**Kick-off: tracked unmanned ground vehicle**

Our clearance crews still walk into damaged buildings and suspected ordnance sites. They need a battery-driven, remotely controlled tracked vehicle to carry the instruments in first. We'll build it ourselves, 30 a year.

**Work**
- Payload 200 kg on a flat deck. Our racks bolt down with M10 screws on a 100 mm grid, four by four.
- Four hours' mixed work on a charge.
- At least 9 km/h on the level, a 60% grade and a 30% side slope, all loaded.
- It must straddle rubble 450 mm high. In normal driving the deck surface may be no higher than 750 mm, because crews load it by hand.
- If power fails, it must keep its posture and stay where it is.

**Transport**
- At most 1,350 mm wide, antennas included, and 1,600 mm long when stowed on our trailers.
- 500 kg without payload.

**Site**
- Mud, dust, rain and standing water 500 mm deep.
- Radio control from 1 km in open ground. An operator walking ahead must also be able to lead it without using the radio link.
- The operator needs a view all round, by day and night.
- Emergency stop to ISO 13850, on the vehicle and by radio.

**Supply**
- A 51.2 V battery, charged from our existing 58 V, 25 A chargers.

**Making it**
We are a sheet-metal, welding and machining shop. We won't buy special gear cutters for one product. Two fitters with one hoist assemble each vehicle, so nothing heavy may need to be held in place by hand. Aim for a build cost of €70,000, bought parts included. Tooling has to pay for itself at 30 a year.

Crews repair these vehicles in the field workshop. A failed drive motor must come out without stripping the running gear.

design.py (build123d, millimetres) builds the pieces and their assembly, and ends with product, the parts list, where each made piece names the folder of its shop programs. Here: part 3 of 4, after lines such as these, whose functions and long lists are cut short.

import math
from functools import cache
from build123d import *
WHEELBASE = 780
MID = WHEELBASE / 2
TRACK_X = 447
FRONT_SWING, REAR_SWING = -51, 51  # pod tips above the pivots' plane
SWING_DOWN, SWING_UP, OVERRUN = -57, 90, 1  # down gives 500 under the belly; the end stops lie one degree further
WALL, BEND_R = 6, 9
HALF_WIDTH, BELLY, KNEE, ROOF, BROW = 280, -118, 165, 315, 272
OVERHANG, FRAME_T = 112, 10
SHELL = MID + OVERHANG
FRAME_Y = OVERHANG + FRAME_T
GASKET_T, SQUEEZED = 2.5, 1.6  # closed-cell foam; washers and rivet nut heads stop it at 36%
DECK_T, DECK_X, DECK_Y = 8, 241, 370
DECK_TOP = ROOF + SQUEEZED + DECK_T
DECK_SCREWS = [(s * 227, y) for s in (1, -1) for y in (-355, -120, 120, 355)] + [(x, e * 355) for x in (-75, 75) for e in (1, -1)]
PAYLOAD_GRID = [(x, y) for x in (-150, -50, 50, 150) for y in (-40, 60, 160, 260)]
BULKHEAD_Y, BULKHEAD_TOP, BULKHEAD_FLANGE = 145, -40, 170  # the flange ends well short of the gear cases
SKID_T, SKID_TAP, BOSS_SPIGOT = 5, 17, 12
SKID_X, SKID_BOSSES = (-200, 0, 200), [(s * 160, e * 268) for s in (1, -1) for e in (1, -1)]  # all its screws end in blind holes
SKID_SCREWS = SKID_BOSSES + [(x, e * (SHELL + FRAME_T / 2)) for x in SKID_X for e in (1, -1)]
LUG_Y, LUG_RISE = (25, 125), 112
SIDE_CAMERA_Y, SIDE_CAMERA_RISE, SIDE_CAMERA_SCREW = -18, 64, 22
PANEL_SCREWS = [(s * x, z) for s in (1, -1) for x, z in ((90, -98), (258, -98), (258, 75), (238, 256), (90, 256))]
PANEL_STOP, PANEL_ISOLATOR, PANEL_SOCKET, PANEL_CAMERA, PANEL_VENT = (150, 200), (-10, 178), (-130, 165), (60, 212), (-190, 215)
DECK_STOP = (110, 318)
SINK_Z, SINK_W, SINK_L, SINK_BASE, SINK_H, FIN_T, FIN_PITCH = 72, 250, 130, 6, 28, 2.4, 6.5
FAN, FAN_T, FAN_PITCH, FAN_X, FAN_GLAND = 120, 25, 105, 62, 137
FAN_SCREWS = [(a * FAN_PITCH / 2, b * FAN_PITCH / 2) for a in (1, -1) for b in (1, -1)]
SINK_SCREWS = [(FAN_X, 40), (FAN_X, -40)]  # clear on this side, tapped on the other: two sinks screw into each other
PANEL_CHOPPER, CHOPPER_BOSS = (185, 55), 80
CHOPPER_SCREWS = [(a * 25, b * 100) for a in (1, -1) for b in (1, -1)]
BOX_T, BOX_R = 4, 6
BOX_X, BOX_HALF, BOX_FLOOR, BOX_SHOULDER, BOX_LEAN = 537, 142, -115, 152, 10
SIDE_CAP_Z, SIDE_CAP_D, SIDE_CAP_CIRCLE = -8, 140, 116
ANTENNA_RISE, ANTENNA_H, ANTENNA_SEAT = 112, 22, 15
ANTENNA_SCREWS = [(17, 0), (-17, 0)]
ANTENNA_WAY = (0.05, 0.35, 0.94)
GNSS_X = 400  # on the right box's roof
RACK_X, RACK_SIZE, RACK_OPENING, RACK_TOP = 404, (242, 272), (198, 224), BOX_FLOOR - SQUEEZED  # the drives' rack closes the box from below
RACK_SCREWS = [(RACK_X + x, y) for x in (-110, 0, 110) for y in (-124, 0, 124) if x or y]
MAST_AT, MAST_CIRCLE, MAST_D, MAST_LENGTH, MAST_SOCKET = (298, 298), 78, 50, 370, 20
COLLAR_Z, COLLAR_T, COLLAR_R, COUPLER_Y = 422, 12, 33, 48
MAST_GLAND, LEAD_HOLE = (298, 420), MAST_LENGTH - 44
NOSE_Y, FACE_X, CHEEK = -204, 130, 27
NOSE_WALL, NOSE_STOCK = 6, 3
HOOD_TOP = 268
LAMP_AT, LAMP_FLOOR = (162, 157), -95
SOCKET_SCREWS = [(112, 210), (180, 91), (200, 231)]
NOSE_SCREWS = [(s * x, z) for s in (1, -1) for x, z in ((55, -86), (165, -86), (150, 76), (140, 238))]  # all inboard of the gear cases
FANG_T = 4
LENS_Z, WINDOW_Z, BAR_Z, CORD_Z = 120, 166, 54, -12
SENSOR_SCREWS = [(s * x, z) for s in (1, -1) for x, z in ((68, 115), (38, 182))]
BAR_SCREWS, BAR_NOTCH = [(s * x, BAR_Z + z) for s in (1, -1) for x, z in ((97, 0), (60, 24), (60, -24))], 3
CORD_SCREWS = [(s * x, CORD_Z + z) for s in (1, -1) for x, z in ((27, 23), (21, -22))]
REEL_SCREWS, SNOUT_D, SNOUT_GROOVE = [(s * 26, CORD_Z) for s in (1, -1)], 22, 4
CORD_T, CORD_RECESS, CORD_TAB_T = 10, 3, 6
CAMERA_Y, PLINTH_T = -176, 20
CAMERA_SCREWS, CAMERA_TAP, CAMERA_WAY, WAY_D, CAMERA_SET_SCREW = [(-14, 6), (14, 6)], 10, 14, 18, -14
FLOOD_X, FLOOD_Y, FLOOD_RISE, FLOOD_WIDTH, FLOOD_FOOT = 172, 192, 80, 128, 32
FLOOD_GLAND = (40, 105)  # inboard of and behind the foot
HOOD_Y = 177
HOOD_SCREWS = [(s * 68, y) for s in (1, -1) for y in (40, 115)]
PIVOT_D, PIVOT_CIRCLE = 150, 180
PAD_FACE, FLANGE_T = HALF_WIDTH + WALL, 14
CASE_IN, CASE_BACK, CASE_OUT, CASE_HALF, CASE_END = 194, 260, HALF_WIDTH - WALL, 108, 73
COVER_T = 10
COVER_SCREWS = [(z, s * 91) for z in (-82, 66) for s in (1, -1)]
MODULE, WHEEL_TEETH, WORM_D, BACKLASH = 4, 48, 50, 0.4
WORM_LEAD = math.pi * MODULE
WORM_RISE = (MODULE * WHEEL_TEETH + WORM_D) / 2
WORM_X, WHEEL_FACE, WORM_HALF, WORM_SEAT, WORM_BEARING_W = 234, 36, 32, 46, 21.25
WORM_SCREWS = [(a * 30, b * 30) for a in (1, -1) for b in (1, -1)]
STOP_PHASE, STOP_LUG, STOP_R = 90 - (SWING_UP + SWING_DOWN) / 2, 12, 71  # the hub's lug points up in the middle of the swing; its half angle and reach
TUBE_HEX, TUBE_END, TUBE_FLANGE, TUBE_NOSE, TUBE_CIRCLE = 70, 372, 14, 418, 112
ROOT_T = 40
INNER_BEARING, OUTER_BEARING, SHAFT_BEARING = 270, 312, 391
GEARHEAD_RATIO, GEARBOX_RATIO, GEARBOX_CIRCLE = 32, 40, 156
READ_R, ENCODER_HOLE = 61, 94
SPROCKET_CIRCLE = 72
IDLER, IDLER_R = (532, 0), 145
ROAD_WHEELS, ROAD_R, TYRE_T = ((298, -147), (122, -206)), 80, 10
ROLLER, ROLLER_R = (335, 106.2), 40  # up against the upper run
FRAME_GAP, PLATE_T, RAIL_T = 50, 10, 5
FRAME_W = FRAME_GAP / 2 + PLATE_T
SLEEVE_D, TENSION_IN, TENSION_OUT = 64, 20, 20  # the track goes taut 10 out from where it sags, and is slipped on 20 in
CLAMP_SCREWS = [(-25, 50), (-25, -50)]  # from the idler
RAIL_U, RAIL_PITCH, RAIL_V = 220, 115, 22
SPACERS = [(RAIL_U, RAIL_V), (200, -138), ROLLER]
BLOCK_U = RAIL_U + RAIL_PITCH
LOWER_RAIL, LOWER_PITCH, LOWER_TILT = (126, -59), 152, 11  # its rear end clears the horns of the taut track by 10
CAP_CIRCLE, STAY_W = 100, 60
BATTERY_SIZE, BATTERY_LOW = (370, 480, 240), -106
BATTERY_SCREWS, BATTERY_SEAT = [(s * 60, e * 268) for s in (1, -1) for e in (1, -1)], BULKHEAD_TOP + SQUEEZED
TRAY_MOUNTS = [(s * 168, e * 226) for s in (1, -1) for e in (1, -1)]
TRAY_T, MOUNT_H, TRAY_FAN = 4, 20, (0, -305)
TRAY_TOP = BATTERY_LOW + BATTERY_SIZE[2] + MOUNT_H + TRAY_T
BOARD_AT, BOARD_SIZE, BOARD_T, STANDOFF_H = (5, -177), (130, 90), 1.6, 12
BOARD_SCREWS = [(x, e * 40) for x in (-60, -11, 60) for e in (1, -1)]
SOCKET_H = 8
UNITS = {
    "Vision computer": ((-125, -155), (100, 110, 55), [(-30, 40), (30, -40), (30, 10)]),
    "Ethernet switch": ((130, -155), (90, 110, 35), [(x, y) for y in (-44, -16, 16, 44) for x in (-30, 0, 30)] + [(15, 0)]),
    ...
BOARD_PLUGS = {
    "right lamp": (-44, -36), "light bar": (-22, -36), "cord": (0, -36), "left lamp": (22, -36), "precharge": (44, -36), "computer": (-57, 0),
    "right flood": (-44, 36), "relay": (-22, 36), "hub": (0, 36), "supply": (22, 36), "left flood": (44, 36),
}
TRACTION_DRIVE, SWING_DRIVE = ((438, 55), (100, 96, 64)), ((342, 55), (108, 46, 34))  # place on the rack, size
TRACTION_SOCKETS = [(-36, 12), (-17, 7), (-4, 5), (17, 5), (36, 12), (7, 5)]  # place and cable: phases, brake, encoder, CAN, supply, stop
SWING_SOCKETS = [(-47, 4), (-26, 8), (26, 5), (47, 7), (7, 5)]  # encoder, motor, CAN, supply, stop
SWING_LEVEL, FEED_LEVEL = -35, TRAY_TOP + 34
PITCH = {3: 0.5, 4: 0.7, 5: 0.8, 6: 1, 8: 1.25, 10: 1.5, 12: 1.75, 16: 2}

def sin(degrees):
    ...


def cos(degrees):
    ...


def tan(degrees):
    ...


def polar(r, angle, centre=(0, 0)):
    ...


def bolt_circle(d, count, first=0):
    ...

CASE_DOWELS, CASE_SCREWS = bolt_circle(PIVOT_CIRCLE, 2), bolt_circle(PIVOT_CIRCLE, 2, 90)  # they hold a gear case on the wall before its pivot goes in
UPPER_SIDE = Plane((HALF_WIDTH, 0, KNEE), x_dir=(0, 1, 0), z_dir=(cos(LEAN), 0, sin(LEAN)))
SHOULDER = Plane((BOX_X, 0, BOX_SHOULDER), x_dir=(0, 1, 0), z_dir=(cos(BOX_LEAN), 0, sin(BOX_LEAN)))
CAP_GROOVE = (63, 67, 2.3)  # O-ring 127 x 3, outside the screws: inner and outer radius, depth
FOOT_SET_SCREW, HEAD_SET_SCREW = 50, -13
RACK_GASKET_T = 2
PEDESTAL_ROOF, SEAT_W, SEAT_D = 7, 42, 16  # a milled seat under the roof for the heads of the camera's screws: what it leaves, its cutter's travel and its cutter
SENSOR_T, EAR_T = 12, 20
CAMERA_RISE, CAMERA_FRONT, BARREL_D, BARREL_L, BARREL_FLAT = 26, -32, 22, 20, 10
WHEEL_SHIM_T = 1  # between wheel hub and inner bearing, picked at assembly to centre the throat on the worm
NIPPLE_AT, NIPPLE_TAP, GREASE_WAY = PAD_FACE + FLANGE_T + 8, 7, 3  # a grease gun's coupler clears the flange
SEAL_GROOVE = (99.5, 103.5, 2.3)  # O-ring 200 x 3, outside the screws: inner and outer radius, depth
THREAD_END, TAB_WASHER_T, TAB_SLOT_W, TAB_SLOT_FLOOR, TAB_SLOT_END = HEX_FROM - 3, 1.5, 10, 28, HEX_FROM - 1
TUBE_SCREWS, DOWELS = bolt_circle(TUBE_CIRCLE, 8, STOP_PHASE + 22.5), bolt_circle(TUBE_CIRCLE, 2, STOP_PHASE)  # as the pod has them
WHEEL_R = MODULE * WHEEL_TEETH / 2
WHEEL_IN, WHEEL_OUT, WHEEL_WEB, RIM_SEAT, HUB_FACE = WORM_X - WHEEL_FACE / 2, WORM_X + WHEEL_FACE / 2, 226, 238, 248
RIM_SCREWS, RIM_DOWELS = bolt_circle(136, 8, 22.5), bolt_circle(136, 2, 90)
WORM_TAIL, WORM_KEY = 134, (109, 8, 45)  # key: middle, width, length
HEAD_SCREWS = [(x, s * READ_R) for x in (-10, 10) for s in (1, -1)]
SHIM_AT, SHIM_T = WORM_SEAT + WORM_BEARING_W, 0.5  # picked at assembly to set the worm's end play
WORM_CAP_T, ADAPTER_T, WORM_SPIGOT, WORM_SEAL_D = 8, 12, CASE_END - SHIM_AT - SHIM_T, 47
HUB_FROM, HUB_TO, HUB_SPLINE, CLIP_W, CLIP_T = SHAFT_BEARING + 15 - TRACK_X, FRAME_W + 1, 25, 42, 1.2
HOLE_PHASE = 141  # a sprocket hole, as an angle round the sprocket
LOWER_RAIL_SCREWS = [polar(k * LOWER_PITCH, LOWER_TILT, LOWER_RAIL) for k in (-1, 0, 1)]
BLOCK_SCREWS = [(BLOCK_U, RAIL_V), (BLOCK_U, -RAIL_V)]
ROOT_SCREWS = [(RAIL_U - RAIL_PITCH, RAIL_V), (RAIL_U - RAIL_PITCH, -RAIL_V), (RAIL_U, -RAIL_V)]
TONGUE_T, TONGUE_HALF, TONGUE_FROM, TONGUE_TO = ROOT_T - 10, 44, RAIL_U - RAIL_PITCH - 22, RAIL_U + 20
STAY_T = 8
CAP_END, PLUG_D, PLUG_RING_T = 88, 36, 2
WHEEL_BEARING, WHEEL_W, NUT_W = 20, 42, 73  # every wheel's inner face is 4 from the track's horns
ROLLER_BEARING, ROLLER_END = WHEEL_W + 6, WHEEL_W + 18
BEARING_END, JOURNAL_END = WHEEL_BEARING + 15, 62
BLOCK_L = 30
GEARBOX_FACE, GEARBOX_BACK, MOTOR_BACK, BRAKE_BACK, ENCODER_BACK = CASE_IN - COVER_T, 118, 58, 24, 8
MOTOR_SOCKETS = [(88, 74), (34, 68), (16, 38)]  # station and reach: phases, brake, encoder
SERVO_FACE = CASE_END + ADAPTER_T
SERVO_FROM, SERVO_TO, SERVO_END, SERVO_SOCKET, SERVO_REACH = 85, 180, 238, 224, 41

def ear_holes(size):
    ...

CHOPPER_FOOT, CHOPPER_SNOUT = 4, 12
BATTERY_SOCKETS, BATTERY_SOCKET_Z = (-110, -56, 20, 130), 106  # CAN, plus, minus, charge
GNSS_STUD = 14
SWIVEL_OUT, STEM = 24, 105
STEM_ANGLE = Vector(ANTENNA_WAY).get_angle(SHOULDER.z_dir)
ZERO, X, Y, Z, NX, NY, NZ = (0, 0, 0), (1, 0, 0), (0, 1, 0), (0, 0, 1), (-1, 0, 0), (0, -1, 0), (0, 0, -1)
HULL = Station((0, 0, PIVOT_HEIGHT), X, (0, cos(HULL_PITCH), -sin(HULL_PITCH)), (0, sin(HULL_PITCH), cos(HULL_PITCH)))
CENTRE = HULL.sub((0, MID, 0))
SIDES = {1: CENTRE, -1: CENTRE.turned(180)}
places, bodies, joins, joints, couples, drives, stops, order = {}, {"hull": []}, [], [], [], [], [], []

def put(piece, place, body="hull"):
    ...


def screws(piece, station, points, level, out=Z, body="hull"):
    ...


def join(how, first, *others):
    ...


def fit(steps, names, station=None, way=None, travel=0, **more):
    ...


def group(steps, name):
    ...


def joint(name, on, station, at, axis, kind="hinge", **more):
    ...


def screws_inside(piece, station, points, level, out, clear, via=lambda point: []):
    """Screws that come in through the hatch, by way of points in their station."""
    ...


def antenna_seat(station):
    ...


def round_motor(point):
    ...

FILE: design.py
# Every screw is set with threadlocker, which also seals the few tapped holes through the skin. The fittings of nose,
# shoulders, panel and deck, the lamp sockets, the bearing caps, and the gear cases with their caps and covers are bedded in sealant; the heat sinks in paste. None is drawn
def lay_hull():
    belly = fit(order, put("Belly plate", CENTRE.place((0, 0, BELLY))))
    join("weld", belly, *fit(order, screws("Skid boss", CENTRE, SKID_BOSSES, BELLY), HULL, Z, 30))
    bulkheads = fit(order, [put("Bulkhead", s.place((0, -MID, 0))) for s in SIDES.values()], HULL, Z, 100)
    sides = [fit(order, put("Side plate", s.place()), s, X, 60) for s in SIDES.values()]
    roof = fit(order, put("Roof plate", CENTRE.place()), HULL, Z, 80)
    front = fit(order, put("Front frame", HULL.place((0, -OVERHANG, 0), NY)), HULL, NY, 40)
    rear = fit(order, put("Rear frame", CENTRE.place((0, SHELL, 0), Y, NX)), HULL, Y, 40)
    join("weld", belly, *bulkheads, *sides, front, rear)  # MIG fillets, watertight; before painting the seams are dressed and the free plate edges broken 0.3 with a flap disc
    boxes = {}
    for (side, station), plate in zip(SIDES.items(), sides):
        join("weld", plate, roof, front, rear)
        box = fit(order, put("Left side box" if side > 0 else "Right side box", station.place()), station, X, 60)
        inside = [fit(order, put("Mast pad", HULL.place((*MAST_AT, ROOF - BOX_T), NZ)), HULL, NY, 100)] if side > 0 else []
        ends = [fit(order, put("Side box end", station.place((0, e * (BOX_HALF - BOX_T / 2), 0), NY)), station, (0, e, 0), 30) for e in (1, -1)]
        upper = station.sub((HALF_WIDTH, 0, KNEE), UPPER_SIDE.z_dir, UPPER_SIDE.y_dir, NY)
        lugs = fit(order, [put("Lifting lug", upper.flat((0, LUG_RISE, e * (MID - y)))) for y in LUG_Y for e in (1, -1)], upper, X, 60)
        pads = fit(order, [put("Pivot pad", station.sub((PAD_FACE - WALL / 2, e * MID, 0), (0, e, 0), Z, X).flat()) for e in (1, -1)], station, X, 30)
        join("weld", plate, box, *ends, *lugs, *pads)
        join("weld", box, *ends, *inside)
        boxes[side] = box
    join("crimp", roof, *fit(order, screws("Rivet nut", CENTRE, DECK_SCREWS, ROOF), HULL, Z, 40))
    for bulkhead, end in zip(bulkheads, (-1, 1)):
        join("crimp", bulkhead, *fit(order, screws("Rivet nut", CENTRE, [p for p in BATTERY_SCREWS if p[1] * end > 0], BULKHEAD_TOP), HULL, Z, 40))
    for side, station in SIDES.items():
        join("crimp", boxes[side], *fit(order, screws("Small rivet nut", station, RACK_SCREWS, BOX_FLOOR, NZ), HULL, NZ, 40))
        join("crimp", boxes[side], *fit(order, screws("Small rivet nut", antenna_seat(station), ANTENNA_SCREWS, 0), antenna_seat(station), Z, 40))
    under = CENTRE.sub((0, 0, BELLY), NX, Y, NZ)
    fit(order, put("Skid plate", under.place()), under, Z, 30)
    fit(order, screws("Countersunk screw M5x20", under, SKID_SCREWS, SKID_T), under, Z, 30)


def lay_nose():
    face = HULL.sub((0, NOSE_Y, 0), X, Z, NY)
    steps = group(order, "nose")
    nose = fit(steps, put("Nose", HULL.place()))
    top = HULL.sub((0, CAMERA_Y, HOOD_TOP))
    fit(steps, put("Camera plinth", top.place()), HULL, Z, 30)
    brow = group(steps, "brow camera")
    fit(brow, put("Camera housing", top.place((0, 0, PLINTH_T))))
    fit(brow, put("Brow camera", top.place((0, CAMERA_FRONT + 8, PLINTH_T + CAMERA_RISE), NY)), HULL, NY, 50)
    fit(brow, put("Set screw M6x8", top.place((0, CAMERA_SET_SCREW, PLINTH_T + CAMERA_RISE - BARREL_FLAT - 8), NZ)), HULL, NZ, 30)
    fit(steps, "@brow camera", HULL, Z, 30)
    fit(steps, screws("Cap screw M5x35", top, CAMERA_SCREWS, -PEDESTAL_ROOF, NZ), HULL, NZ, 40)
    block = group(steps, "sensor block")
    sensor = fit(block, put("Sensor block", face.place()))
    fit(block, [put("Day camera", face.place((0, LENS_Z, 0))), put("Thermal camera", face.place((0, WINDOW_Z, 0)))], face, NZ, 30)
    join("glue", sensor, *fit(block, [put("Round window", face.place((0, LENS_Z, SENSOR_T - 4))), put("Square window", face.place((0, WINDOW_Z, SENSOR_T - 4)))], face, Z, 30))
    fit(steps, "@sensor block", face, Z, 60)
    fit(steps, [put("Button screw M4x25" if abs(x) > 48 else "Button screw M4x20", face.place((x, z, EAR_T if abs(x) > 48 else SENSOR_T))) for x, z in SENSOR_SCREWS], face, Z, 40)
    fit(steps, put("Light bar", face.place((0, BAR_Z, 0))), face, Z, 30)
    fit(steps, [put("Light bezel", face.place((0, BAR_Z, 0))), put("Cord outlet", face.place((0, CORD_Z, 0)))], face, Z, 30)
    fit(steps, screws("Button screw M4x16", face, BAR_SCREWS, SENSOR_T - BAR_NOTCH) + screws("Button screw M4x16", face, CORD_SCREWS, CORD_T), face, Z, 30)
    reel = group(steps, "cord reel")
    fit(reel, put("Cord reel", face.place((0, CORD_Z, -NOSE_WALL - 2), NZ)))
    fit(reel, put("Reel O-ring", face.place((0, CORD_Z, SNOUT_GROOVE - NOSE_WALL - 2))), face, Z, 20)
    fit(steps, "@cord reel", face, NZ, 90)
    fit(steps, put("Cord tab", face.place((0, CORD_Z, CORD_T - CORD_RECESS))), face, Z, 20)
    fit(steps, screws("Cap screw M4x10", face, REEL_SCREWS, -NOSE_WALL - 6, NZ), face, NZ, 90)
    for s in (1, -1):
        cheek = HULL.sub((s * FACE_X, NOSE_Y, 0), (s * cos(CHEEK), sin(CHEEK), 0), Z, (s * sin(CHEEK), -cos(CHEEK), 0))
        join("glue", nose, *fit(steps, [put(name, cheek.flat((0, 0, FANG_T / 2))) for name in ("Long fang", "Short fang")], cheek, Z, 20))
    frame = HULL.sub((0, -OVERHANG, 0), X, Z, Y)
    fit(order, put("Nose gasket", HULL.place((0, (GASKET_T - SQUEEZED) / 2 - FRAME_Y, 0), NY)), HULL, NY, 30)
    fit(order, screws("Washer M6", frame, NOSE_SCREWS, -FRAME_T, NZ), HULL, NY, 30)
    fit(order, "@nose", HULL, NY, 60)
    screws_inside("Button screw M6x20", frame, NOSE_SCREWS, 0, Z, 30)
    for s, name in ((1, "Left"), (-1, "Right")):
        steps = group(order, f"{name} lamp")
        socket = fit(steps, put(f"{name} lamp socket", frame.place(ZERO, Z, NX)))
        join("glue", socket, fit(steps, put("Lamp nut", HULL.place((s * LAMP_AT[0], LAMP_FLOOR + 3, LAMP_AT[1]), Y)), HULL, Y, 20))
        fit(order, f"@{name} lamp", HULL, [(0, 200, 0), (-s * 160, 0, 0), (0, 0, 300)])
        fit(order, screws("Button screw M4x12", frame, [(s * x, z) for x, z in SOCKET_SCREWS], 4), frame, Z, 30)


def lay_side(side, station):
    outer = station.sub((BOX_X, 0, SIDE_CAP_Z), Z, NY, X)
    steps = group(order, f"side cap {side}")
    fit(steps, put("Side cap", outer.place()))
    fit(steps, put("Cap O-ring", outer.place((0, 0, CAP_GROOVE[2] / 2))), outer, NZ, 20)
    fit(order, f"@side cap {side}", outer, Z, 30)
    screws_inside("Cap screw M5x12", outer, bolt_circle(SIDE_CAP_CIRCLE, 3), -BOX_T, NZ, 30)
    shoulder = antenna_seat(station)
    fit(order, put("Antenna block", shoulder.place()), shoulder, Z, 30)
    fit(order, screws("Cap screw M6x25", shoulder, ANTENNA_SCREWS, ANTENNA_SEAT), shoulder, Z, 40)
    stem, out = HULL.way(side * ANTENNA_WAY[0], *ANTENNA_WAY[1:]).normalized(), shoulder.axes[2]
    base = Plane(shoulder.at(0, 0, ANTENNA_H), x_dir=stem - out * stem.dot(out), z_dir=out).location
    join("glue", *fit(order, [put("Swivel antenna base", base), put("Swivel antenna", base * Location((0, 0, SWIVEL_OUT), (0, STEM_ANGLE, 0)) * Pos(0, 0, STEM))], shoulder, Z, 40))
    for e in (1, -1):
        seat = station.sub(UPPER_SIDE.from_local_coords((e * (MID - SIDE_CAMERA_Y), SIDE_CAMERA_RISE, 0)), Y, UPPER_SIDE.y_dir, UPPER_SIDE.z_dir)
        fit(order, put("Side camera", seat.place()), seat, Z, 50)
        screws_inside("Cap screw M4x12", seat, [(SIDE_CAMERA_SCREW, 0), (-SIDE_CAMERA_SCREW, 0)], -WALL, NZ, 30)
    if side < 0:
        fit(order, put("GNSS antenna", station.place((GNSS_X, 0, ROOF))), HULL, Z, 30)
    steps = group(order, f"drive rack {side}")
    fit(steps, put("Drive rack", station.place((0, 0, RACK_TOP), NZ)))
    for name, ((x, y), size) in (("Traction drive", TRACTION_DRIVE), ("Swing drive", SWING_DRIVE)):
        for e in (1, -1):
            seat = station.sub((x, e * y, RACK_TOP), (0, -e, 0), X, Z)
            fit(steps, put(name, seat.place()), seat, Z, 90)
            fit(steps, screws("Cap screw M4x8", seat, ear_holes(size), 3), seat, Z, 90)
    fit(order, put("Rack gasket", station.place((0, 0, RACK_TOP - (RACK_GASKET_T - SQUEEZED) / 2))), HULL, NZ, 20)
    fit(order, f"@drive rack {side}", HULL, NZ, 90)
    fit(order, screws("Countersunk screw M6x20", station, RACK_SCREWS, RACK_TOP - WALL, NZ), HULL, NZ, 30)


def lay_mast():
    base = HULL.sub((*MAST_AT, ROOF))
    top = MAST_SOCKET + MAST_LENGTH
    fit(order, [put("Mast foot", base.place()), put("Cable gland", HULL.place((*MAST_GLAND, ROOF)))], HULL, Z, 30)
    fit(order, screws("Cap screw M6x25", base, bolt_circle(MAST_CIRCLE, 4, 45), 8), HULL, Z, 90)
    fit(order, put("Mast tube", base.place((0, 0, MAST_SOCKET))), HULL, Z, 70)
    fit(order, put("Set screw M6x8", base.place((MAST_D / 2 + 8, 0, FOOT_SET_SCREW), X)), HULL, X, 20)
    fit(order, put("Mast collar", base.place((0, 0, COLLAR_Z - ROOF))), HULL, Z, MAST_LENGTH)
    fit(order, put("Set screw M6x8", base.place((0, -MAST_D / 2 - 8, COLLAR_Z - ROOF + COLLAR_T / 2), NY)), HULL, NY, 20)
    fit(order, put("Surge arrester", base.place((0, COUPLER_Y, COLLAR_Z - ROOF + COLLAR_T))), HULL, Z, 40)
    fit(order, put("Mast grommet", base.place((0, MAST_D / 2, MAST_SOCKET + LEAD_HOLE), Y)), HULL, Y, 20)
    fit(order, put("Mast head", base.place((0, 0, top))), HULL, Z, 40)
    fit(order, put("Set screw M6x8", base.place((MAST_D / 2 + 8, 0, top + HEAD_SET_SCREW), X)), HULL, X, 20)
    join("glue", *fit(order, [put("Mast antenna base", base.place((0, 0, top + 20))), put("Mast antenna", base.place((0, 0, top + 154)))], HULL, Z, 30))


def bearing(name, place, inner_body, outer_body):
    return [put(f"{name} inner ring", place, inner_body), put(f"{name} outer ring", place, outer_body)]


def way_out(inward, up):
    """Toward the hull's middle plane, over the bulkhead, and up through the hatch."""
    return [(0, 0, -inward), (0, up, 0), (-240, 0, 0), (0, 400, 0)]

def lay_swing(name, corner, swing):
    """corner: u points along the hull toward its nearer end, v up, w out of the side."""
    pod, arm, worm_body, rotor_body = f"{name} swing", corner.turned(swing + STOP_PHASE), f"{name} worm", f"{name} servo"
    axis = corner.axes[0].cross(corner.axes[1])  # positive lifts the pod's tip
    ends = [SWING_DOWN - OVERRUN - swing, SWING_UP + OVERRUN - swing]
    joint(pod, "hull", corner, (0, 0, TRACK_X), axis, range=ends)
    shaft = corner.sub((0, WORM_RISE, WORM_X), NY, Z, NX)  # its third axis runs along the worm, toward the servo
    gap = math.radians(swing + STOP_PHASE - 90) * WHEEL_R  # of the wheel's teeth, along the worm
    phase = -360 * gap / WORM_LEAD
    keyed = (cos(phase), round(shaft.axes[2].cross(shaft.axes[0]).dot(shaft.axes[1])) * sin(phase), 0)
    joint(worm_body, "hull", shaft, ZERO, shaft.axes[2])
    joint(rotor_body, "hull", shaft, ZERO, shaft.axes[2])
    steps = group(order, f"{name} wheel")
    hub = fit(steps, put("Wheel hub", arm.place(), pod))
    wheel = fit(steps, put("Worm wheel", arm.place(), pod), corner, NZ, 50)
    fit(steps, screws("Cap screw M10x20", arm, RIM_SCREWS, HUB_FACE, Z, pod), corner, Z, 50)
    join("press", hub, *fit(steps, screws("Rim dowel", arm, RIM_DOWELS, WHEEL_WEB + 0.5, Z, pod), corner, Z, 50))
    join("glue", wheel, fit(steps, put("Encoder ring", arm.place((0, 0, WHEEL_WEB), NZ), pod), corner, NZ, 50))
    steps = group(order, f"{name} gear case")
    case = fit(steps, put("Gear case", corner.place(ZERO, Z, Y)))
    join("press", case, *fit(steps, screws("Dowel", corner, CASE_DOWELS, CASE_BACK + 1), corner, Z, 30))
    fit(steps, put("Grease nipple", corner.place((0, WORM_RISE, CASE_IN), NZ)), corner, NZ, 20)
    fit(steps, f"@{name} wheel", corner, NZ, 90)
    stops.extend({"joint": pod, "at": end, "between": [hub, case]} for end in ends)
    worm = put("Worm", shaft.place(ZERO, Z, keyed), worm_body)
    fit(steps, worm, shaft, Z, 150, lead=WORM_LEAD, at=list(shaft.origin))
    for out in (NZ, Z):
        rings = fit(steps, bearing("Worm bearing", shaft.place((0, 0, out[2] * WORM_SEAT), out), worm_body, "hull"), shaft, out, 80)
        join("press", worm, rings[0])
        fit(steps, put("Worm shim", shaft.place((0, 0, out[2] * SHIM_AT), out)), shaft, out, 60)
    fit(steps, put("Worm cap", shaft.place((0, 0, -CASE_END), NZ)), shaft, NZ, 30)
    fit(steps, screws("Worm cap screw", shaft, WORM_SCREWS, -CASE_END - WORM_CAP_T, NZ), shaft, NZ, 30)
    adapter = fit(steps, put("Servo adapter", shaft.place((0, 0, CASE_END))), shaft, Z, 70)
    join("press", adapter, fit(steps, put("Worm seal", shaft.place((0, 0, CASE_END))), shaft, Z, 60))
    key = put("Key 8x7x45", shaft.place((8.5 * keyed[0], 8.5 * keyed[1], WORM_KEY[0]), Z, keyed), worm_body)
    fit(steps, key, shaft, keyed, 20)
    seat, spun = shaft.place((0, 0, SERVO_FACE)), shaft.place((0, 0, SERVO_FACE), Z, keyed)
    output, stator, rotor = put("Swing gearhead output", spun, worm_body), put("Swing servo stator", seat), put("Swing servo rotor", seat, rotor_body)
    fit(steps, [put("Swing gearhead", seat), output, stator, rotor, put("Swing servo brake", seat)], shaft, Z, 60)
    join("press", worm, output)  # a k6 transition fit: the key carries the torque, and each part has its own bearings
    for a, b in WORM_SCREWS:  # set down beside the servo, and driven past it
        fit(steps, put("Cap screw M8x35", shaft.place((a, b, SERVO_FACE + 10))), shaft, [(0, 0, 40), (0, b, 0)])
    fit(order, f"@{name} gear case", corner, way_out(230, 72))
    fit(order, screws("Button screw M6x20", corner, CASE_SCREWS, PAD_FACE), corner, Z, 30)
    couples.append({"follows": worm_body, "drive": pod, "ratio": -WHEEL_TEETH, "between": [worm, wheel]})
    couples.append({"follows": rotor_body, "drive": worm_body, "ratio": GEARHEAD_RATIO, "between": [rotor, output], "unit": True})
    # 2.39 Nm rated, at 94% in the head and 40% in the worm (friction 0.11), gives 1380 Nm. Lifting the hull with full payload asks 840 Nm with the tracks rolling, 1270 with them held.
    # Case and pivot are packed with synthetic EP grease NLGI 1 that suits bronze; a nipple feeds the worm and one the pivot's bearings, and the breather plug lets the surplus out.
    drives.append({"joint": pod, "by": [stator, rotor], "rated": 1300, "peak": 2200, "speed": 11.7, "brake": True})

    steps = group(order, f"{name} pivot")
    housing = fit(steps, put("Pivot housing", corner.place()))
    fit(steps, put("Grease nipple", corner.place((72, 0, NIPPLE_AT), X)), corner, X, 20)
    outer = fit(steps, bearing("Pivot bearing", corner.place((0, 0, OUTER_BEARING + 29), NZ), pod, "hull"), corner, Z, 60)
    seal = fit(steps, put("Pivot seal", corner.place((0, 0, OUTER_BEARING + 31))), corner, Z, 30)
    tube = fit(steps, put("Pivot tube", arm.place(), pod), corner, Z, 190)
    inner = fit(steps, bearing("Pivot bearing", corner.place((0, 0, INNER_BEARING + WHEEL_SHIM_T)), pod, "hull"), corner, NZ, 110)
    fit(steps, put("Wheel shim", corner.place((0, 0, INNER_BEARING)), pod), corner, NZ, 70)
    fit(steps, put("Flange O-ring", corner.place((0, 0, PAD_FACE + SEAL_GROOVE[2] / 2))), corner, NZ, 90)
    join("press", housing, outer[1], inner[1], seal)
    join("press", tube, outer[0], inner[0])
    fit(order, f"@{name} pivot", corner, Z, 100)
    for piece, level in (("Sealing washer M10", 0), ("Cap screw M10x40", 1.5)):
        fit(order, screws(piece, corner, bolt_circle(PIVOT_CIRCLE, 8, 22.5), PAD_FACE + FLANGE_T + level), corner, Z, 50)
    for piece, level in (("Tab washer", WHEEL_WEB), ("Locknut", WHEEL_WEB - TAB_WASHER_T)):
        fit(order, put(piece, arm.place((0, 0, level), NZ), pod), corner, way_out(230, 72))
    upright = corner.sub(ZERO, Y, NX, Z)
    steps = group(order, f"{name} cover")
    fit(steps, put("Gear case cover", upright.place()))
    fit(steps, put("Readhead", upright.place((0, READ_R, CASE_IN + 3))), corner, Z, 30)
    fit(steps, screws("Cap screw M3x10", upright, [p for p in HEAD_SCREWS if p[1] > 0], CASE_IN + 7), corner, Z, 40)
    fit(steps, [put(name, upright.place((0, s * ENCODER_HOLE, CASE_IN - COVER_T))) for name, s in (("Grommet", 1), ("Breather plug", -1))], corner, NZ, 30)
    fit(order, f"@{name} cover", corner, way_out(200, 72))
    screws_inside("Cap screw M8x25", corner, [(u, v) for v, u in COVER_SCREWS], CASE_IN - COVER_T, NZ, 40, round_motor)
    return tube


def sprocket_station(arm):
    return arm.turned(HOLE_PHASE)


def lay_traction(name, corner, swing):
    pod, track, rotor_body = f"{name} swing", f"{name} track", f"{name} motor"
    joint(track, pod, corner, (0, 0, TRACK_X), Vector(X))  # positive drives forward
    joint(rotor_body, "hull", corner, (0, 0, MOTOR_BACK), Vector(X))
    seat = corner.place(ZERO, Z, NX)
    carrier = put("Traction gearbox carrier", sprocket_station(corner.turned(swing)).place(), track)
    stator, rotor = put("Traction motor stator", seat), put("Traction motor rotor", seat, rotor_body)
    parts = [put("Traction gearbox", seat), carrier, stator, rotor, put("Traction motor brake", seat), put("Traction motor encoder", seat)]
    fit(order, parts, corner, [(0, 0, -13), (0, 60, 0), (-150, 0, 0), (0, 400, 0)])
    screws_inside("Cap screw M8x20", corner, bolt_circle(GEARBOX_CIRCLE, 6, 30), GEARBOX_FACE - 10, NZ, 30, round_motor)
    couples.append({"follows": rotor_body, "drive": track, "ratio": GEARBOX_RATIO, "between": [rotor, carrier], "unit": True})
    # 4.9 Nm rated at 40 A and 94%, held to 10.6 Nm at 87 A; full torque to 3500 rpm, and full power with a weakened field to 7000.
    # With full payload a skid turn asks 177 Nm. A 60% grade asks 271 Nm of each rear sprocket, 59 A: the drive bears that without end, the motor for five minutes.
    drives.append({"joint": track, "by": [stator, rotor], "rated": 184, "peak": 400, "speed": 1050, "brake": True, "with": pod})


def axle_group(name, frame, centre, sleeve_body, body):
    """A live axle on two sealed bearings in its sleeve; the room behind each lip seal is packed with grease."""
    steps = group(order, name)
    sleeve = fit(steps, put("Axle sleeve", frame.place((*centre, 0)), sleeve_body))
    axle = fit(steps, put("Axle", frame.place((*centre, 0)), body), frame, Z, 140)
    for out in (Z, NZ):
        rings = fit(steps, bearing("Wheel bearing", frame.place((*centre, out[2] * WHEEL_BEARING), out), body, sleeve_body), frame, out, 100)
        join("press", axle, rings[0])
        join("press", sleeve, rings[1])
        fit(steps, put("Seal sleeve", frame.place((*centre, 0), out), body), frame, out, 80)
        join("press", sleeve, fit(steps, put("Wheel seal", frame.place((*centre, out[2] * (BEARING_END + 1)), out), sleeve_body), frame, out, 80))
    joint(body, sleeve_body, frame, (*centre, 0), Vector(X))
    return sleeve


def lay_roller(name, frame, out):
    """A carrier roller on one side of the frame; its screw also holds that plate to the roller pin."""
    pod, body, seat = f"{name} swing", f"{name} {'outer' if out == Z else 'inner'} roller", frame.place((*ROLLER, 0), out)
    joint(body, pod, frame, (*ROLLER, out[2] * ROLLER_BEARING), Vector(X))
    steps = group(order, body)
    roller = fit(steps, put("Carrier roller", seat, body))
    join("press", roller, fit(steps, bearing("Roller bearing", seat * Pos(0, 0, ROLLER_BEARING), pod, body), frame, out, 30)[1])
    fit(steps, put("Roller circlip", seat * Pos(0, 0, ROLLER_END), body), frame, out, 30)
    fit(order, put("Roller bush", seat, pod), frame, out, 30)
    fit(order, f"@{body}", frame, out, 40)
    for piece, level in (("Washer M10", ROLLER_END), ("Cap screw M10x60", ROLLER_END + 2)):
        fit(order, screws(piece, frame, [ROLLER], out[2] * level, out, pod), frame, out, 70)
    return {body: roller}


def lay_pod(name, corner, swing, tube):
    pod, track, slide, adjuster = f"{name} swing", f"{name} track", f"{name} tensioner", f"{name} tension screw"
    frame = corner.turned(swing).sub((0, 0, TRACK_X))
    hub_frame, plate_w, rail_w = sprocket_station(frame), FRAME_W - PLATE_T / 2, FRAME_W + RAIL_T
    steps = group(order, f"{name} inner frame")
    inner = fit(steps, put("Inner frame", frame.flat((0, 0, -plate_w)), pod))
    fit(steps, put("Frame channel", frame.place((RAIL_U, 0, -FRAME_W), NZ), pod), frame, NZ, 30)
    fit(steps, put("Root arm", frame.flat((0, 0, -FRAME_W - ROOT_T / 2)), pod), frame, NZ, 70)
    fit(steps, screws("Cap screw M10x40", frame, ROOT_SCREWS, -FRAME_GAP / 2, Z, pod), frame, Z, 50)
    fit(steps, screws("Frame spacer", frame, SPACERS[:2], 0, Z, pod), frame, Z, 30)
    fit(steps, put("Tension block", frame.place((BLOCK_U, 0, 0)), pod), frame, Z, 30)
    bolts = screws("Cap screw M10x30", frame, BLOCK_SCREWS, -rail_w, NZ, pod) + screws("Cap screw M10x30", frame, SPACERS[1:2], -FRAME_W, NZ, pod)
    fit(steps, bolts + screws("Cap screw M10x60", frame, SPACERS[:1], -rail_w - TONGUE_T, NZ, pod), frame, NZ, 70)
    along = frame.place((BLOCK_U, 0, 0), X, Y)
    screw = fit(steps, put("Tension screw", along, adjuster), frame, X, 110)
    fit(steps, put("E-clip", frame.place((BLOCK_U - BLOCK_L / 2 - 1.52, 0, 0), X, NZ), adjuster), frame, Z, 40)
    lock = fit(steps, put("Set screw M8x16", frame.place((BLOCK_U, 0, -8 - 16), NZ), pod), frame, NZ, 40)
    join("press", tube, *fit(order, screws("Long dowel", frame, DOWELS, TUBE_END - TUBE_FLANGE + 1 - TRACK_X, Z, pod), frame, Z, 70))
    fit(order, f"@{name} inner frame", frame, Z, 60)
    fit(order, screws("Cap screw M10x65", frame, TUBE_SCREWS, -FRAME_GAP / 2, Z, pod), frame, Z, 80)
    fit(order, put("Roller pin", frame.place((*ROLLER, 0)), pod), frame, Z, 30)
    rims = lay_roller(name, frame, NZ)

    steps = group(order, f"{name} sprocket")  # the hub runs in its own two bearings; a forked driver seats its seals
    hub = fit(steps, put("Sprocket hub", hub_frame.place(), track))
    sprocket = fit(steps, put("Sprocket", hub_frame.flat(), track), frame, Z, 70)
    fit(steps, screws("Cap screw M10x30", hub_frame, bolt_circle(SPROCKET_CIRCLE, 6, 30), 10, Z, track), frame, Z, 60)
    seals = []
    for out, shoulder, back in ((NZ, HUB_FROM, 3), (Z, HUB_TO, -1)):
        seals.append(fit(steps, put("Shaft seal", frame.place((0, 0, shoulder + back), (0, 0, -out[2])), pod), frame, out, 40))
        join("press", hub, fit(steps, bearing("Shaft bearing", hub_frame.place((0, 0, shoulder), out), track, pod), frame, out, 30)[0])
    fit(order, f"@{name} sprocket", frame, Z, 110)
    join("press", tube, seals[0])

    road = [f"{name} road wheel {k + 1}" for k in range(2)]
    for body, centre in zip(road, ROAD_WHEELS):
        axle_group(f"{body} axle", frame, centre, pod, body)
        fit(order, f"@{body} axle", frame, Z, 140)
    idler = f"{name} idler"
    joint(adjuster, pod, frame, (BLOCK_U, 0, 0), frame.axes[0], range=[-TENSION_OUT * 180, TENSION_IN * 180], holds_by=[lock, screw])
    carrier = fit(order, put("Tension carrier", frame.flat((*IDLER, 0)), slide), frame, X, 180)
    sleeve = axle_group(f"{idler} axle", frame, IDLER, slide, idler)
    fit(order, f"@{idler} axle", frame, Z, 140)
    join("glue", carrier, sleeve)  # retaining compound
    clamps = [(IDLER[0] + u, v) for u, v in CLAMP_SCREWS]
    clamp = fit(order, screws("Clamp screw", frame, clamps, -FRAME_W, NZ, slide), frame, NZ, 40)[0]
    joint(slide, pod, frame, (*IDLER, 0), frame.axes[0], "slide", range=[-TENSION_IN, TENSION_OUT], holds_by=[clamp, inner])
    couples.append({"follows": slide, "drive": adjuster, "ratio": -PITCH[16] / 360, "between": [carrier, screw]})
    stops.extend({"joint": slide, "at": end, "between": [sleeve, inner]} for end in (-TENSION_IN, TENSION_OUT))

    fit(order, put("Outer frame", frame.flat((0, 0, plate_w)), pod), frame, Z, 90)
    lower = frame.sub((*LOWER_RAIL, FRAME_W)).turned(LOWER_TILT)
    along_rail = lambda station, flange: tuple(station.way(0, flange, 0).cross(station.axes[2]).dot(a) for a in station.axes)
    fit(order, [put("Upper rail", frame.place((RAIL_U, RAIL_V, FRAME_W), Z, along_rail(frame, 1)), pod), put("Lower rail", lower.place(ZERO, Z, along_rail(lower, -1)), pod)], frame, Z, 70)
    fit(order, [put("Stay post", frame.place((*SPACERS[0], rail_w)), pod), put("Rail post", frame.place((*LOWER_RAIL_SCREWS[2], rail_w)), pod)], frame, Z, 70)
    bolts = screws("Cap screw M10x30", frame, BLOCK_SCREWS[:1], rail_w, Z, pod) + screws("Cap screw M10x30", frame, BLOCK_SCREWS[1:] + SPACERS[1:2], FRAME_W, Z, pod)
    bolts += screws("Cap screw M10x16", frame, ROOT_SCREWS[:1] + LOWER_RAIL_SCREWS[:2], rail_w, Z, pod) + screws("Cap screw M10x30", frame, LOWER_RAIL_SCREWS[2:], rail_w + 14, Z, pod)
    fit(order, bolts + screws("Clamp screw", frame, clamps, FRAME_W, Z, slide), frame, Z, 80)
    join("press", fit(order, put("Bearing cap", frame.place(), pod), frame, Z, 70), seals[1])
    fit(order, put("Hub stay", frame.flat((0, 0, STAY_W + STAY_T / 2)), pod), frame, Z, 50)
    fit(order, screws("Cap screw M8x45", frame, bolt_circle(CAP_CIRCLE, 6, 30), STAY_W + STAY_T, Z, pod) + screws("Cap screw M10x60", frame, SPACERS[:1], STAY_W + STAY_T, Z, pod), frame, Z, 80)
    fit(order, put("Drive shaft", hub_frame.place((0, 0, -TRACK_X)), track), frame, Z, 400)
    fit(order, put("Circlip", hub_frame.place((0, 0, CLIP_W)), track), frame, Z, 70)
    for piece, level in (("Plug sealing ring", CAP_END), ("Hub plug", CAP_END + PLUG_RING_T)):
        fit(order, put(piece, frame.place((0, 0, level)), pod), frame, Z, 30)

    for out in (NZ, Z):
        if out == Z:
            belt = fit(order, put("Track", frame.flat(), pod), in_place="wound")
            rims |= lay_roller(name, frame, Z)
        for body, centre in zip(road, ROAD_WHEELS):
            seat = frame.place((*centre, 0), out)
            steps = group(order, f"{body} {out[2]}")
            wheel = fit(steps, put("Road wheel", seat, body))
            rims[body] = fit(steps, put("Tyre", seat, body), frame, out, 50)
            join("overmould", wheel, rims[body])
            fit(order, f"@{body} {out[2]}", frame, out, 70)
            fit(order, put("Wheel boss", seat, body), frame, out, 45)
        rims[idler] = fit(order, put("Idler disc", frame.place((*IDLER, out[2] * WHEEL_W), out), idler), frame, out, 60)
        fit(order, put("Idler washer", frame.place((*IDLER, 0), out), idler), frame, out, 45)
        fit(order, [put("Axle nut", frame.place((*centre, out[2] * NUT_W), out), body) for body, centre in zip((*road, idler), (*ROAD_WHEELS, IDLER))], frame, out, 30)
    couples.extend({"follows": body, "drive": track, "between": [rim, sprocket], "belt": belt} for body, rim in rims.items())


def fit_fan(steps, seat):
    fit(steps, put("Fan", seat.place()), seat, Z, 30)
    fit(steps, screws("Cap screw M4x35", seat, FAN_SCREWS, FAN_T), seat, Z, 40)


def lay_electrics():
    fit(order, put("Battery", CENTRE.place((0, 0, BATTERY_LOW))), HULL, Z, 450)
    fit(order, screws("Cap screw M8x20", CENTRE, BATTERY_SCREWS, BATTERY_SEAT + 6), HULL, Z, 400)
    fit(order, screws("Rubber mount", CENTRE, TRAY_MOUNTS, BATTERY_LOW + BATTERY_SIZE[2]), HULL, Z, 220)
    steps = group(order, "electronics")
    tray = fit(steps, put("Electronics tray", CENTRE.place((0, 0, TRAY_TOP - TRAY_T))))
    board = CENTRE.sub((*BOARD_AT, TRAY_TOP - TRAY_T))
    join("press", tray, *fit(steps, screws("Standoff", board, BOARD_SCREWS, 0), HULL, NZ, 20))  # self-clinching
    fit(steps, put("Controller board", board.place((0, 0, STANDOFF_H))), HULL, Z, 30)
    fit(steps, screws("Cap screw M3x6", board, BOARD_SCREWS, STANDOFF_H + BOARD_T), HULL, Z, 20)
    fit(steps, [put(name, CENTRE.place((*at, TRAY_TOP))) for name, (at, _, _) in UNITS.items()], HULL, Z, 80)
    fit(steps, screws("Cap screw M4x8", CENTRE, [(x + a, y + b) for (x, y), size, _ in UNITS.values() for a, b in ear_holes(size)], TRAY_TOP + 3), HULL, Z, 80)
    fit_fan(steps, CENTRE.sub((*TRAY_FAN, TRAY_TOP)))
    fit(order, "@electronics", HULL, [(0, 0, 20), (0, 45, 0), (0, 0, 200)])
    fit(order, screws("Nut M6", CENTRE, TRAY_MOUNTS, TRAY_TOP), HULL, Z, 200)


PANEL = CENTRE.sub((0, SHELL + FRAME_T + SQUEEZED + WALL, 0), NX, Z, Y)
DECK = CENTRE.sub((0, 0, DECK_TOP))


def through_panel(steps, station, thickness, piece, at, nut):
    fit(steps, put(piece, station.place((*at, 0))), station, Z, 70)
    fit(steps, put(nut, station.place((*at, -thickness), NZ)), station, NZ, 70)


def lay_covers():
    for s in (1, -1):
        lamp = HULL.place((s * LAMP_AT[0], LAMP_FLOOR, LAMP_AT[1]), NY)
        join("glue", *fit(order, [put("Head lamp", lamp), put("Head lamp lens", lamp)], HULL, NY, 160))
    steps = group(order, "rear panel")
    fit(steps, put("Rear panel", PANEL.place((0, 0, -WALL))))
    for piece, at, nut in (("Stop button", PANEL_STOP, "Panel nut M22"), ("Isolator", PANEL_ISOLATOR, "Panel nut M48"), ("Charge socket", PANEL_SOCKET, "Panel nut M32"), ("Rear camera", PANEL_CAMERA, "Panel nut M32")):
        through_panel(steps, PANEL, WALL, piece, at, nut)
    fit(steps, [put("Vent", PANEL.place((*PANEL_VENT, 0))), *screws("Cable gland", PANEL, [(FAN_GLAND, SINK_Z), (-FAN_GLAND, SINK_Z)], 0)], PANEL, Z, 20)
    chopper = PANEL.sub((*PANEL_CHOPPER, 0))
    fit(steps, put("Brake chopper", chopper.place()), PANEL, Z, 30)
    fit(steps, screws("Cap screw M6x12", chopper, CHOPPER_SCREWS, CHOPPER_FOOT), PANEL, Z, 60)
    sinks = PANEL.sub((0, SINK_Z, 0)), PANEL.sub((0, SINK_Z, -WALL), NX, Y, NZ)
    for sink in sinks:
        fit(steps, put("Heat sink", sink.place()), sink, Z, 30)
    for sink in sinks:
        fit(steps, screws("Cap screw M6x20", sink, SINK_SCREWS, SINK_BASE), sink, Z, 50)
        for x in (FAN_X, -FAN_X):
            fit_fan(steps, sink.sub((x, 0, SINK_H)))
    fit(order, put("Panel gasket", PANEL.place((0, 0, -WALL - (GASKET_T + SQUEEZED) / 2))), PANEL, Z, 20)
    fit(order, screws("Washer M8", PANEL, PANEL_SCREWS, -WALL - SQUEEZED), PANEL, Z, 20)
    fit(order, "@rear panel", PANEL, Z, 80)
    for piece, level in (("Sealing washer M8", 0), ("Button screw M8x20", 1)):
        fit(order, screws(piece, PANEL, PANEL_SCREWS, level), PANEL, Z, 30)
    steps = group(order, "deck")
    deck = fit(steps, put("Deck", DECK.place((0, 0, -DECK_T))))
    join("crimp", deck, *fit(steps, screws("Payload insert", DECK, PAYLOAD_GRID, 0), DECK, Z, 40))
    through_panel(steps, DECK, DECK_T, "Stop button", DECK_STOP, "Panel nut M22")
    for s in (1, -1):
        foot = DECK.sub((s * FLOOD_X, FLOOD_Y - MID, 0))
        fit(steps, [put("Floodlight bracket", foot.place()), put("Cable gland", foot.place((-s * FLOOD_GLAND[0], FLOOD_GLAND[1], 0)))], DECK, Z, 30)
        fit(steps, screws("Cap screw M6x12", foot, [(FLOOD_FOOT, 0), (-FLOOD_FOOT, 0)], BOX_T), DECK, Z, 120)
        join("glue", *fit(steps, [put(name, foot.place((0, 0, FLOOD_RISE))) for name in ("Floodlight", "Floodlight lens")], DECK, Z, 100))
        for out in (X, NX):
            fit(steps, put("Button screw M6x12", foot.place((out[0] * (FLOOD_WIDTH / 2 + BOX_T), 0, FLOOD_RISE), out)), DECK, out, 20)
    seat = DECK.sub((0, HOOD_Y - MID, 0))
    fit(steps, put("Observation camera", seat.place((0, 70, 0))), DECK, Z, 30)
    cover = group(steps, "camera hood")
    hood = fit(cover, put("Camera hood", seat.place()))
    join("press", hood, *fit(cover, screws("Insert M5", seat, HOOD_SCREWS, 0, NZ), DECK, NZ, 20))  # knurled, and set hot
    join("glue", hood, fit(cover, put("Hood window", seat.place((0, 22, 0), NY)), DECK, NY, 40))
    fit(steps, "@camera hood", DECK, Z, 160)
    fit(steps, screws("Cap screw M5x16", seat, HOOD_SCREWS + [(25, 70), (-25, 70)], -DECK_T, NZ), DECK, NZ, 30)
    fit(order, put("Deck gasket", CENTRE.place((0, 0, ROOF - (GASKET_T - SQUEEZED) / 2))), HULL, Z, 20)
    fit(order, "@deck", HULL, Z, 80)
    fit(order, screws("Button screw M8x25", DECK, DECK_SCREWS, 0), HULL, Z, 30)


CORNERS = {
    f"{end} {side}": (HULL.sub((0, y, 0), way, Z, (s, 0, 0)), swing)
    for end, y, way, swing in (("front", 0, NY, FRONT_SWING), ("rear", WHEELBASE, Y, REAR_SWING))
    for side, s in (("left", 1), ("right", -1))
}


def lay_out():
    lay_hull()
    lay_nose()
    for side, station in SIDES.items():
        lay_side(side, station)
    lay_mast()
    tubes = {name: lay_swing(name, *corner) for name, corner in CORNERS.items()}
    for name, corner in CORNERS.items():
        lay_traction(name, *corner)
    for name, corner in CORNERS.items():
        lay_pod(name, *corner, tubes[name])
    lay_electrics()
    lay_covers()


def copies(name, piece):
    return [place * piece for place in places[name]]


# A cable holds all the cores of its unit and ends in plugs with strain relief; its ties, and the 300 of slack to deck, rear panel and drive racks, are left off
RED_LEAD, BLACK_LEAD, MOTOR_LEAD, SIGNAL_LEAD, DATA_LEAD, STOP_LEAD = "#b3261e plastic", "black rubber", "#d9731a plastic", "#7b4fa0 plastic", "#3d8f5a plastic", "#e0b41e plastic"


def cable(d, finish, *corners):
    """A cable on the hull, straight from corner to corner and bent round each at 3.4 diameters."""
    points = [HULL.at(*c) for c in corners]
    ways = [(b - a).normalized() for a, b in zip(points, points[1:])]
    through = [(points[0], ways[0])]
    for point, before, after in zip(points[1:], ways, ways[1:]):
        reach = 3.4 * d * tan(before.get_angle(after) / 2)
        through += [(point - before * reach, before), (point + after * reach, after)]
    through.append((points[-1], ways[-1]))
    return {"d": d, "finish": finish, "through": [["hull", list(point), list(way)] for point, way in through]}


def socket(unit, k):
    (x, y), size, sockets = UNITS[unit]
    return [(x + sockets[k][0], MID + y + sockets[k][1], TRAY_TOP + size[2] + SOCKET_H)]


def plug(name):
    return [(BOARD_AT[0] + BOARD_PLUGS[name][0], MID + BOARD_AT[1] + BOARD_PLUGS[name][1], TRAY_TOP - TRAY_T + STANDOFF_H + BOARD_T)]


def lengthwise(x, y, z, turn):
    """Leaves a socket along the hull, as far as "turn"."""
    return [(x, y, z), (x, turn, z)]


def arch(d, finish, level, start, end):
    """Runs level between two ends, each a list of points from its socket outward."""
    rise = lambda points: points + [(*points[-1][:2], level)] * (points[-1][2] != level)
    return cable(d, finish, *rise(start), *reversed(rise(end)))


def corner_cables(side, end, stop_leads):
    """From the distributor and the safety relay to the two drives of a corner, and from them to its motors; drawn for the front left."""
    turn = lambda *corners: [(side * x, MID + end * (y - MID), z) for x, y, z in corners]
    lead = lambda d, finish, *corners: cable(d, finish, *turn(*corners))
    strip_x = UNITS["Power distributor"][1][0] / 2 + SOCKET_H
    outlets = lambda drive, sockets, level: [(d, [(drive[0][0], MID - drive[0][1] + y, z) for z in (RACK_TOP + drive[1][2] + SOCKET_H, level)]) for y, d in sockets]
    traction, swing = outlets(TRACTION_DRIVE, TRACTION_SOCKETS, 0), outlets(SWING_DRIVE, SWING_SOCKETS, SWING_LEVEL)
    inboard = lambda way, lane: [*way, (lane, *way[1][1:])]
    cables = []
    for (d, way), finish, (lane, ahead), (x, reach) in zip(traction, (MOTOR_LEAD, BLACK_LEAD, DATA_LEAD), ((232, 118), (212, 131), (200, 141)), MOTOR_SOCKETS):
        cables.append(lead(d, finish, *inboard(way, lane), (lane, ahead, 0), (x, ahead, 0), (x, reach, 0)))
    for (d, way), finish, lane in zip(traction[3:5] + swing[2:4], (SIGNAL_LEAD, RED_LEAD) * 2, (215, 228, 200, 205)):
        cables.append(lead(d, finish, *inboard(way, lane), (lane, way[0][1], FEED_LEVEL), (strip_x, way[0][1], FEED_LEVEL)))
    for (d, way), lane, (k, level) in zip((traction[5], swing[4]), (215, 200), stop_leads):
        cables.append(arch(d, STOP_LEAD, level, socket("Safety relay", k), turn(*inboard(way, lane))))
    (thin, encoder), (thick, motor), head = *swing[:2], CASE_IN + 19
    cables.append(lead(thick, MOTOR_LEAD, *inboard(motor, WORM_X), (WORM_X, motor[0][1], WORM_RISE - SERVO_REACH)))
    out = [(head, READ_R + 10, 0), (head, ENCODER_HOLE, 0), (150, ENCODER_HOLE, 0), (150, ENCODER_HOLE, 32), (150, 128, 32), (255, 128, 32), (255, 200, 32), (255, 200, SWING_LEVEL)]
    return cables + [lead(thin, DATA_LEAD, *out, *reversed(inboard(encoder, 255)))]


# corner: the relay's socket and the level of the lead to its traction drive, and to its swing drive
STOP_LEADS = {(1, 1): ((13, 242), (14, 234)), (1, -1): ((12, 234), (11, 234)), (-1, 1): ((8, 246), (7, 238)), (-1, -1): ((9, 240), (10, 276))}

def harness():
    panel_y, battery_y = MID + SHELL + FRAME_T + SQUEEZED + WALL, MID + BATTERY_SIZE[1] / 2 + SOCKET_H
    battery = [lengthwise(x, battery_y, BATTERY_SOCKET_Z, battery_y + 48) for x in BATTERY_SOCKETS[:3]]
    panel = lambda at, depth, turn, beside=0: lengthwise(beside - at[0], panel_y - depth, at[1], turn)
    switch = [socket("Ethernet switch", k) for k in range(13)]
    relay = [socket("Safety relay", k) for k in range(7)]
    precharge = [socket("Precharge unit", k) for k in range(5)]
    flood_y, flood_z = FLOOD_Y + FLOOD_GLAND[1], DECK_TOP + FLOOD_RISE - 25.5
    flood = lambda s: lengthwise(s * (FLOOD_X - FLOOD_GLAND[0]), FLOOD_Y + 12, flood_z, flood_y)
    lamp = lambda s: lengthwise(s * LAMP_AT[0], LAMP_FLOOR + 40, LAMP_AT[1], 0)
    inward = lambda plane, at, depths, s=1: [(s * p.X, MID + p.Y, p.Z) for p in (plane.from_local_coords((*at, -depth)) for depth in depths)]
    side_camera = lambda s, e: inward(UPPER_SIDE, (e * (MID - SIDE_CAMERA_Y), SIDE_CAMERA_RISE), (0, 70), s)
    antenna = lambda s: [*(stud := inward(SHOULDER, (0, ANTENNA_RISE), (-6, 60), s)), (*stud[1][:2], 95), (s * 380, MID - s * 52, 95), (s * 245, MID - s * 52, 95)]
    mast_x, mast_y, arrester_y, arrester_z, mast_top = *MAST_AT, MAST_AT[1] + COUPLER_Y, COLLAR_Z + COLLAR_T, ROOF + MAST_SOCKET + MAST_LENGTH
    loop = [(*polar(54, 112.5 + 45 * k, MAST_AT), 390 - 2 * k) for k in range(7)]  # a turn of slack round the mast's foot
    gland = [(mast_x, arrester_y, arrester_z - 22), (mast_x, arrester_y, 390), *loop[1:], (mast_x + 36, mast_y + 62, 376), (*MAST_GLAND, 372), (*MAST_GLAND, 95), (245, MID + 52, 95)]
    gnss = [(-GNSS_X, MID, ROOF - GNSS_STUD), (-GNSS_X, MID, 112), (-245, MID, 112)]
    fan_out = SINK_H + FAN_T - 8
    outer_fan = lambda s: [(s * (FAN_X + FAN / 2), panel_y + fan_out, SINK_Z), *lengthwise(s * FAN_GLAND, panel_y + fan_out, SINK_Z, 845)]
    inner_fan = lambda s: [(s * (FAN_X + 30), panel_y - WALL - fan_out, SINK_Z + FAN / 2)]
    front_fan = [(FAN / 2, MID + TRAY_FAN[1] + 30, TRAY_TOP + 8), (FAN / 2 + 30, MID + TRAY_FAN[1] + 30, TRAY_TOP + 8)]
    fans = [socket("Converter 24 V", k) for k in range(3, 8)]
    arches = [
        (12, RED_LEAD, 248, battery[1], socket("Main fuse", 0)),
        (12, RED_LEAD, 262, socket("Main fuse", 1), panel(PANEL_ISOLATOR, 56, 760, -12)),
        (12, RED_LEAD, 278, panel(PANEL_ISOLATOR, 56, 805, 12), socket("Plus contactor", 0)),
        (12, RED_LEAD, 266, socket("Plus contactor", 1), socket("Power distributor", 0)),
        (12, BLACK_LEAD, 266, battery[2], socket("Minus contactor", 0)),
        (12, BLACK_LEAD, 266, socket("Minus contactor", 1), socket("Power distributor", 1)),
        (8, RED_LEAD, 228, lengthwise(BATTERY_SOCKETS[3], battery_y, BATTERY_SOCKET_Z, battery_y + 72), socket("Charge guard", 1)),
        (8, RED_LEAD, 228, socket("Charge guard", 0), panel(PANEL_SOCKET, 40, 820)),
        (10, RED_LEAD, 284, socket("Power distributor", 4), panel((PANEL_CHOPPER[0], PANEL_CHOPPER[1] + CHOPPER_BOSS), CHOPPER_SNOUT, 800)),
        (4, RED_LEAD, 254, fans[0], outer_fan(-1)),
        (4, RED_LEAD, 270, fans[1], inner_fan(-1)),
        (4, RED_LEAD, 222, fans[2], inner_fan(1)),
        (4, RED_LEAD, 272, fans[3], front_fan),
        (4, RED_LEAD, 222, fans[4], outer_fan(1)),
        (5, SIGNAL_LEAD, 234, battery[0], socket("Power distributor", 2)),
        (5, RED_LEAD, 242, precharge[0], socket("Plus contactor", 3)),
        (5, RED_LEAD, 242, precharge[1], socket("Converter 12 V", 0)),
        (4, SIGNAL_LEAD, 254, precharge[3], plug("precharge")),
        (5, BLACK_LEAD, 242, precharge[4], socket("Minus contactor", 2)),
        (5, RED_LEAD, 260, precharge[2], socket("Converter 24 V", 0)),
        (5, RED_LEAD, 282, socket("Converter 24 V", 1), plug("supply")),
        (4, RED_LEAD, 258, socket("Converter 24 V", 2), relay[6]),
        (4, RED_LEAD, 222, socket("Converter 12 V", 1), socket("Modem", 3)),
        (4, RED_LEAD, 286, socket("Converter 12 V", 2), socket("Vision computer", 0)),
        (4, RED_LEAD, 304, socket("Converter 12 V", 3), switch[12]),
        (4, RED_LEAD, 248, socket("Converter 12 V", 4), socket("Radio", 1)),
        (4, SIGNAL_LEAD, 254, relay[1], panel(PANEL_STOP, 50, 810)),
        (4, SIGNAL_LEAD, 252, relay[2], socket("Plus contactor", 2)),
        (4, SIGNAL_LEAD, 232, relay[3], plug("relay")),
        (4, SIGNAL_LEAD, 254, relay[4], socket("Minus contactor", 3)),
        (4, SIGNAL_LEAD, 244, relay[5], [(DECK_STOP[0], MID + DECK_STOP[1], DECK_TOP - 50)]),
        (5, SIGNAL_LEAD, 254, plug("hub"), socket("Power distributor", 3)),
        (4, SIGNAL_LEAD, 236, plug("computer"), socket("Vision computer", 2)),
        (4, SIGNAL_LEAD, 190, plug("cord"), lengthwise(14, NOSE_Y + NOSE_WALL + 54, CORD_Z, -100)),
        (4, BLACK_LEAD, 190, plug("light bar"), lengthwise(0, NOSE_Y, BAR_Z, -60)),
        (4, BLACK_LEAD, 190, plug("left lamp"), lamp(1)),
        (4, BLACK_LEAD, 190, plug("right lamp"), lamp(-1)),
        (5, BLACK_LEAD, 240, plug("left flood"), flood(1)),
        (5, BLACK_LEAD, 216, plug("right flood"), flood(-1)),
        (5, DATA_LEAD, 220, switch[0], lengthwise(8, NOSE_Y + 42, LENS_Z, -112)),
        (5, DATA_LEAD, 226, switch[1], lengthwise(-8, NOSE_Y + 42, WINDOW_Z, -40)),
        (5, DATA_LEAD, 252, switch[2], side_camera(1, -1)),
        (5, DATA_LEAD, 268, switch[3], side_camera(-1, -1)),
        (5, DATA_LEAD, 250, switch[4], [*lengthwise(0, CAMERA_Y + CAMERA_FRONT + 8 + BARREL_L, HOOD_TOP + PLINTH_T + CAMERA_RISE, CAMERA_Y + CAMERA_WAY), *lengthwise(0, CAMERA_Y + CAMERA_WAY, 215, -80)]),
        (5, DATA_LEAD, 266, switch[5], [(0, HOOD_Y + 70, DECK_TOP)]),
        (5, DATA_LEAD, 242, switch[6], socket("Vision computer", 1)),
        (5, DATA_LEAD, 292, switch[7], side_camera(-1, 1)),
        (5, DATA_LEAD, 252, switch[8], side_camera(1, 1)),
        (5, DATA_LEAD, 232, switch[9], socket("Modem", 1)),
        (5, DATA_LEAD, 288, switch[10], panel(PANEL_CAMERA, 40, 825)),
        (5, DATA_LEAD, 220, switch[11], socket("Radio", 2)),
        (5, BLACK_LEAD, 204, socket("Radio", 0), gland),
        (5, BLACK_LEAD, 204, socket("Modem", 0), gnss),
        (5, BLACK_LEAD, 266, relay[0], antenna(-1)),
        (5, BLACK_LEAD, 224, socket("Modem", 2), antenna(1)),
    ]
    lead_z = ROOF + MAST_SOCKET + LEAD_HOLE
    mast = cable(5, BLACK_LEAD, (mast_x, arrester_y, arrester_z + 42), (mast_x, arrester_y, 495), (mast_x, mast_y + 92, 560), (mast_x, mast_y + 78, lead_z), (mast_x, mast_y, lead_z), (mast_x, mast_y, mast_top + 6))
    guide_wire = cable(1.5, "stainless steel", *lengthwise(0, NOSE_Y + NOSE_WALL + 2, CORD_Z, NOSE_Y - CORD_T + CORD_RECESS - CORD_TAB_T))
    return [arch(*row) for row in arches] + [mast, guide_wire] + [c for corner, leads in STOP_LEADS.items() for c in corner_cables(*corner, leads)]


HULL_PAINT, POD_PAINT, BLACK, BLACK_ZINC = "#555d60 paint", "#3d3c3a paint", "#1c1d20 paint", "blackened steel"
SHEET, BAR, STAINLESS = "aluminium 5052-H32", "aluminium 6061-T6", "stainless steel 304"
MADE = {
    (SHEET, HULL_PAINT): ["Belly plate", "Bulkhead", "Side plate", "Roof plate", "Front frame", "Rear frame", "Left side box", "Right side box", "Side box end", "Pivot pad", "Mast pad", "Lifting lug", "Deck", "Rear panel", "Drive rack"],
    (SHEET, POD_PAINT): ["Skid plate", "Frame channel", "Upper rail", "Lower rail", "Floodlight bracket"],
    (SHEET, "aluminium"): ["Electronics tray"],
    (SHEET, "#d8cfae paint"): ["Long fang", "Short fang"],
    ("aluminium A356", HULL_PAINT): ["Nose"],
    (BAR, "#6a7074 paint"): ["Sensor block", "Light bezel", "Cord outlet", "Cord tab", "Camera plinth", "Camera housing", "Side cap", "Antenna block"],
    (BAR, BLACK): ["Mast foot", "Mast tube", "Mast collar", "Mast head"],
    (BAR, POD_PAINT): ["Inner frame", "Outer frame", "Root arm", "Frame spacer", "Hub stay", "Stay post", "Rail post", "Bearing cap", "Axle sleeve", "Road wheel", "Wheel boss", "Idler washer", "Idler disc", "Tension carrier", "Tension block", "Pivot housing"],
    (BAR, "aluminium"): ["Gear case", "Gear case cover", "Servo adapter", "Skid boss"],
    (STAINLESS, "stainless steel"): ["Roller pin", "Roller bush", "Tension screw", "Seal sleeve"],
    ("aluminium 6063-T6", "black anodised aluminium"): ["Heat sink"],
    ("alloy steel 42CrMo4", POD_PAINT): ["Pivot tube", "Axle"],
    ("alloy steel 42CrMo4", "zinc steel"): ["Drive shaft"],
    ("alloy steel 42CrMo4", "blackened steel"): ["Wheel hub"],
    ("steel C45", "zinc steel"): ["Sprocket hub", "Worm cap"],
    ("wear steel 450 HB", POD_PAINT): ["Sprocket"],
    ("acetal (POM)", "#45474a plastic"): ["Carrier roller"],
    ("PA12", "#3a3f4a plastic"): ["Left lamp socket", "Right lamp socket"],
    ("PA12", HULL_PAINT): ["Camera hood"],
    ("acrylic", "#0c0d10 plastic"): ["Hood window"],
    ("rubber NR", "black rubber"): ["Tyre"],
    ("foam", "black rubber"): ["Nose gasket", "Panel gasket", "Deck gasket"],  # closed-cell EPDM
    ("silicone", "#6f7378 rubber"): ["Rack gasket"],
    ("FR4", "green plastic"): ["Controller board"],
}
SWING_UNIT = "planetary gearmotor 32:1 with 48 V 750 W servo, brake and encoder"
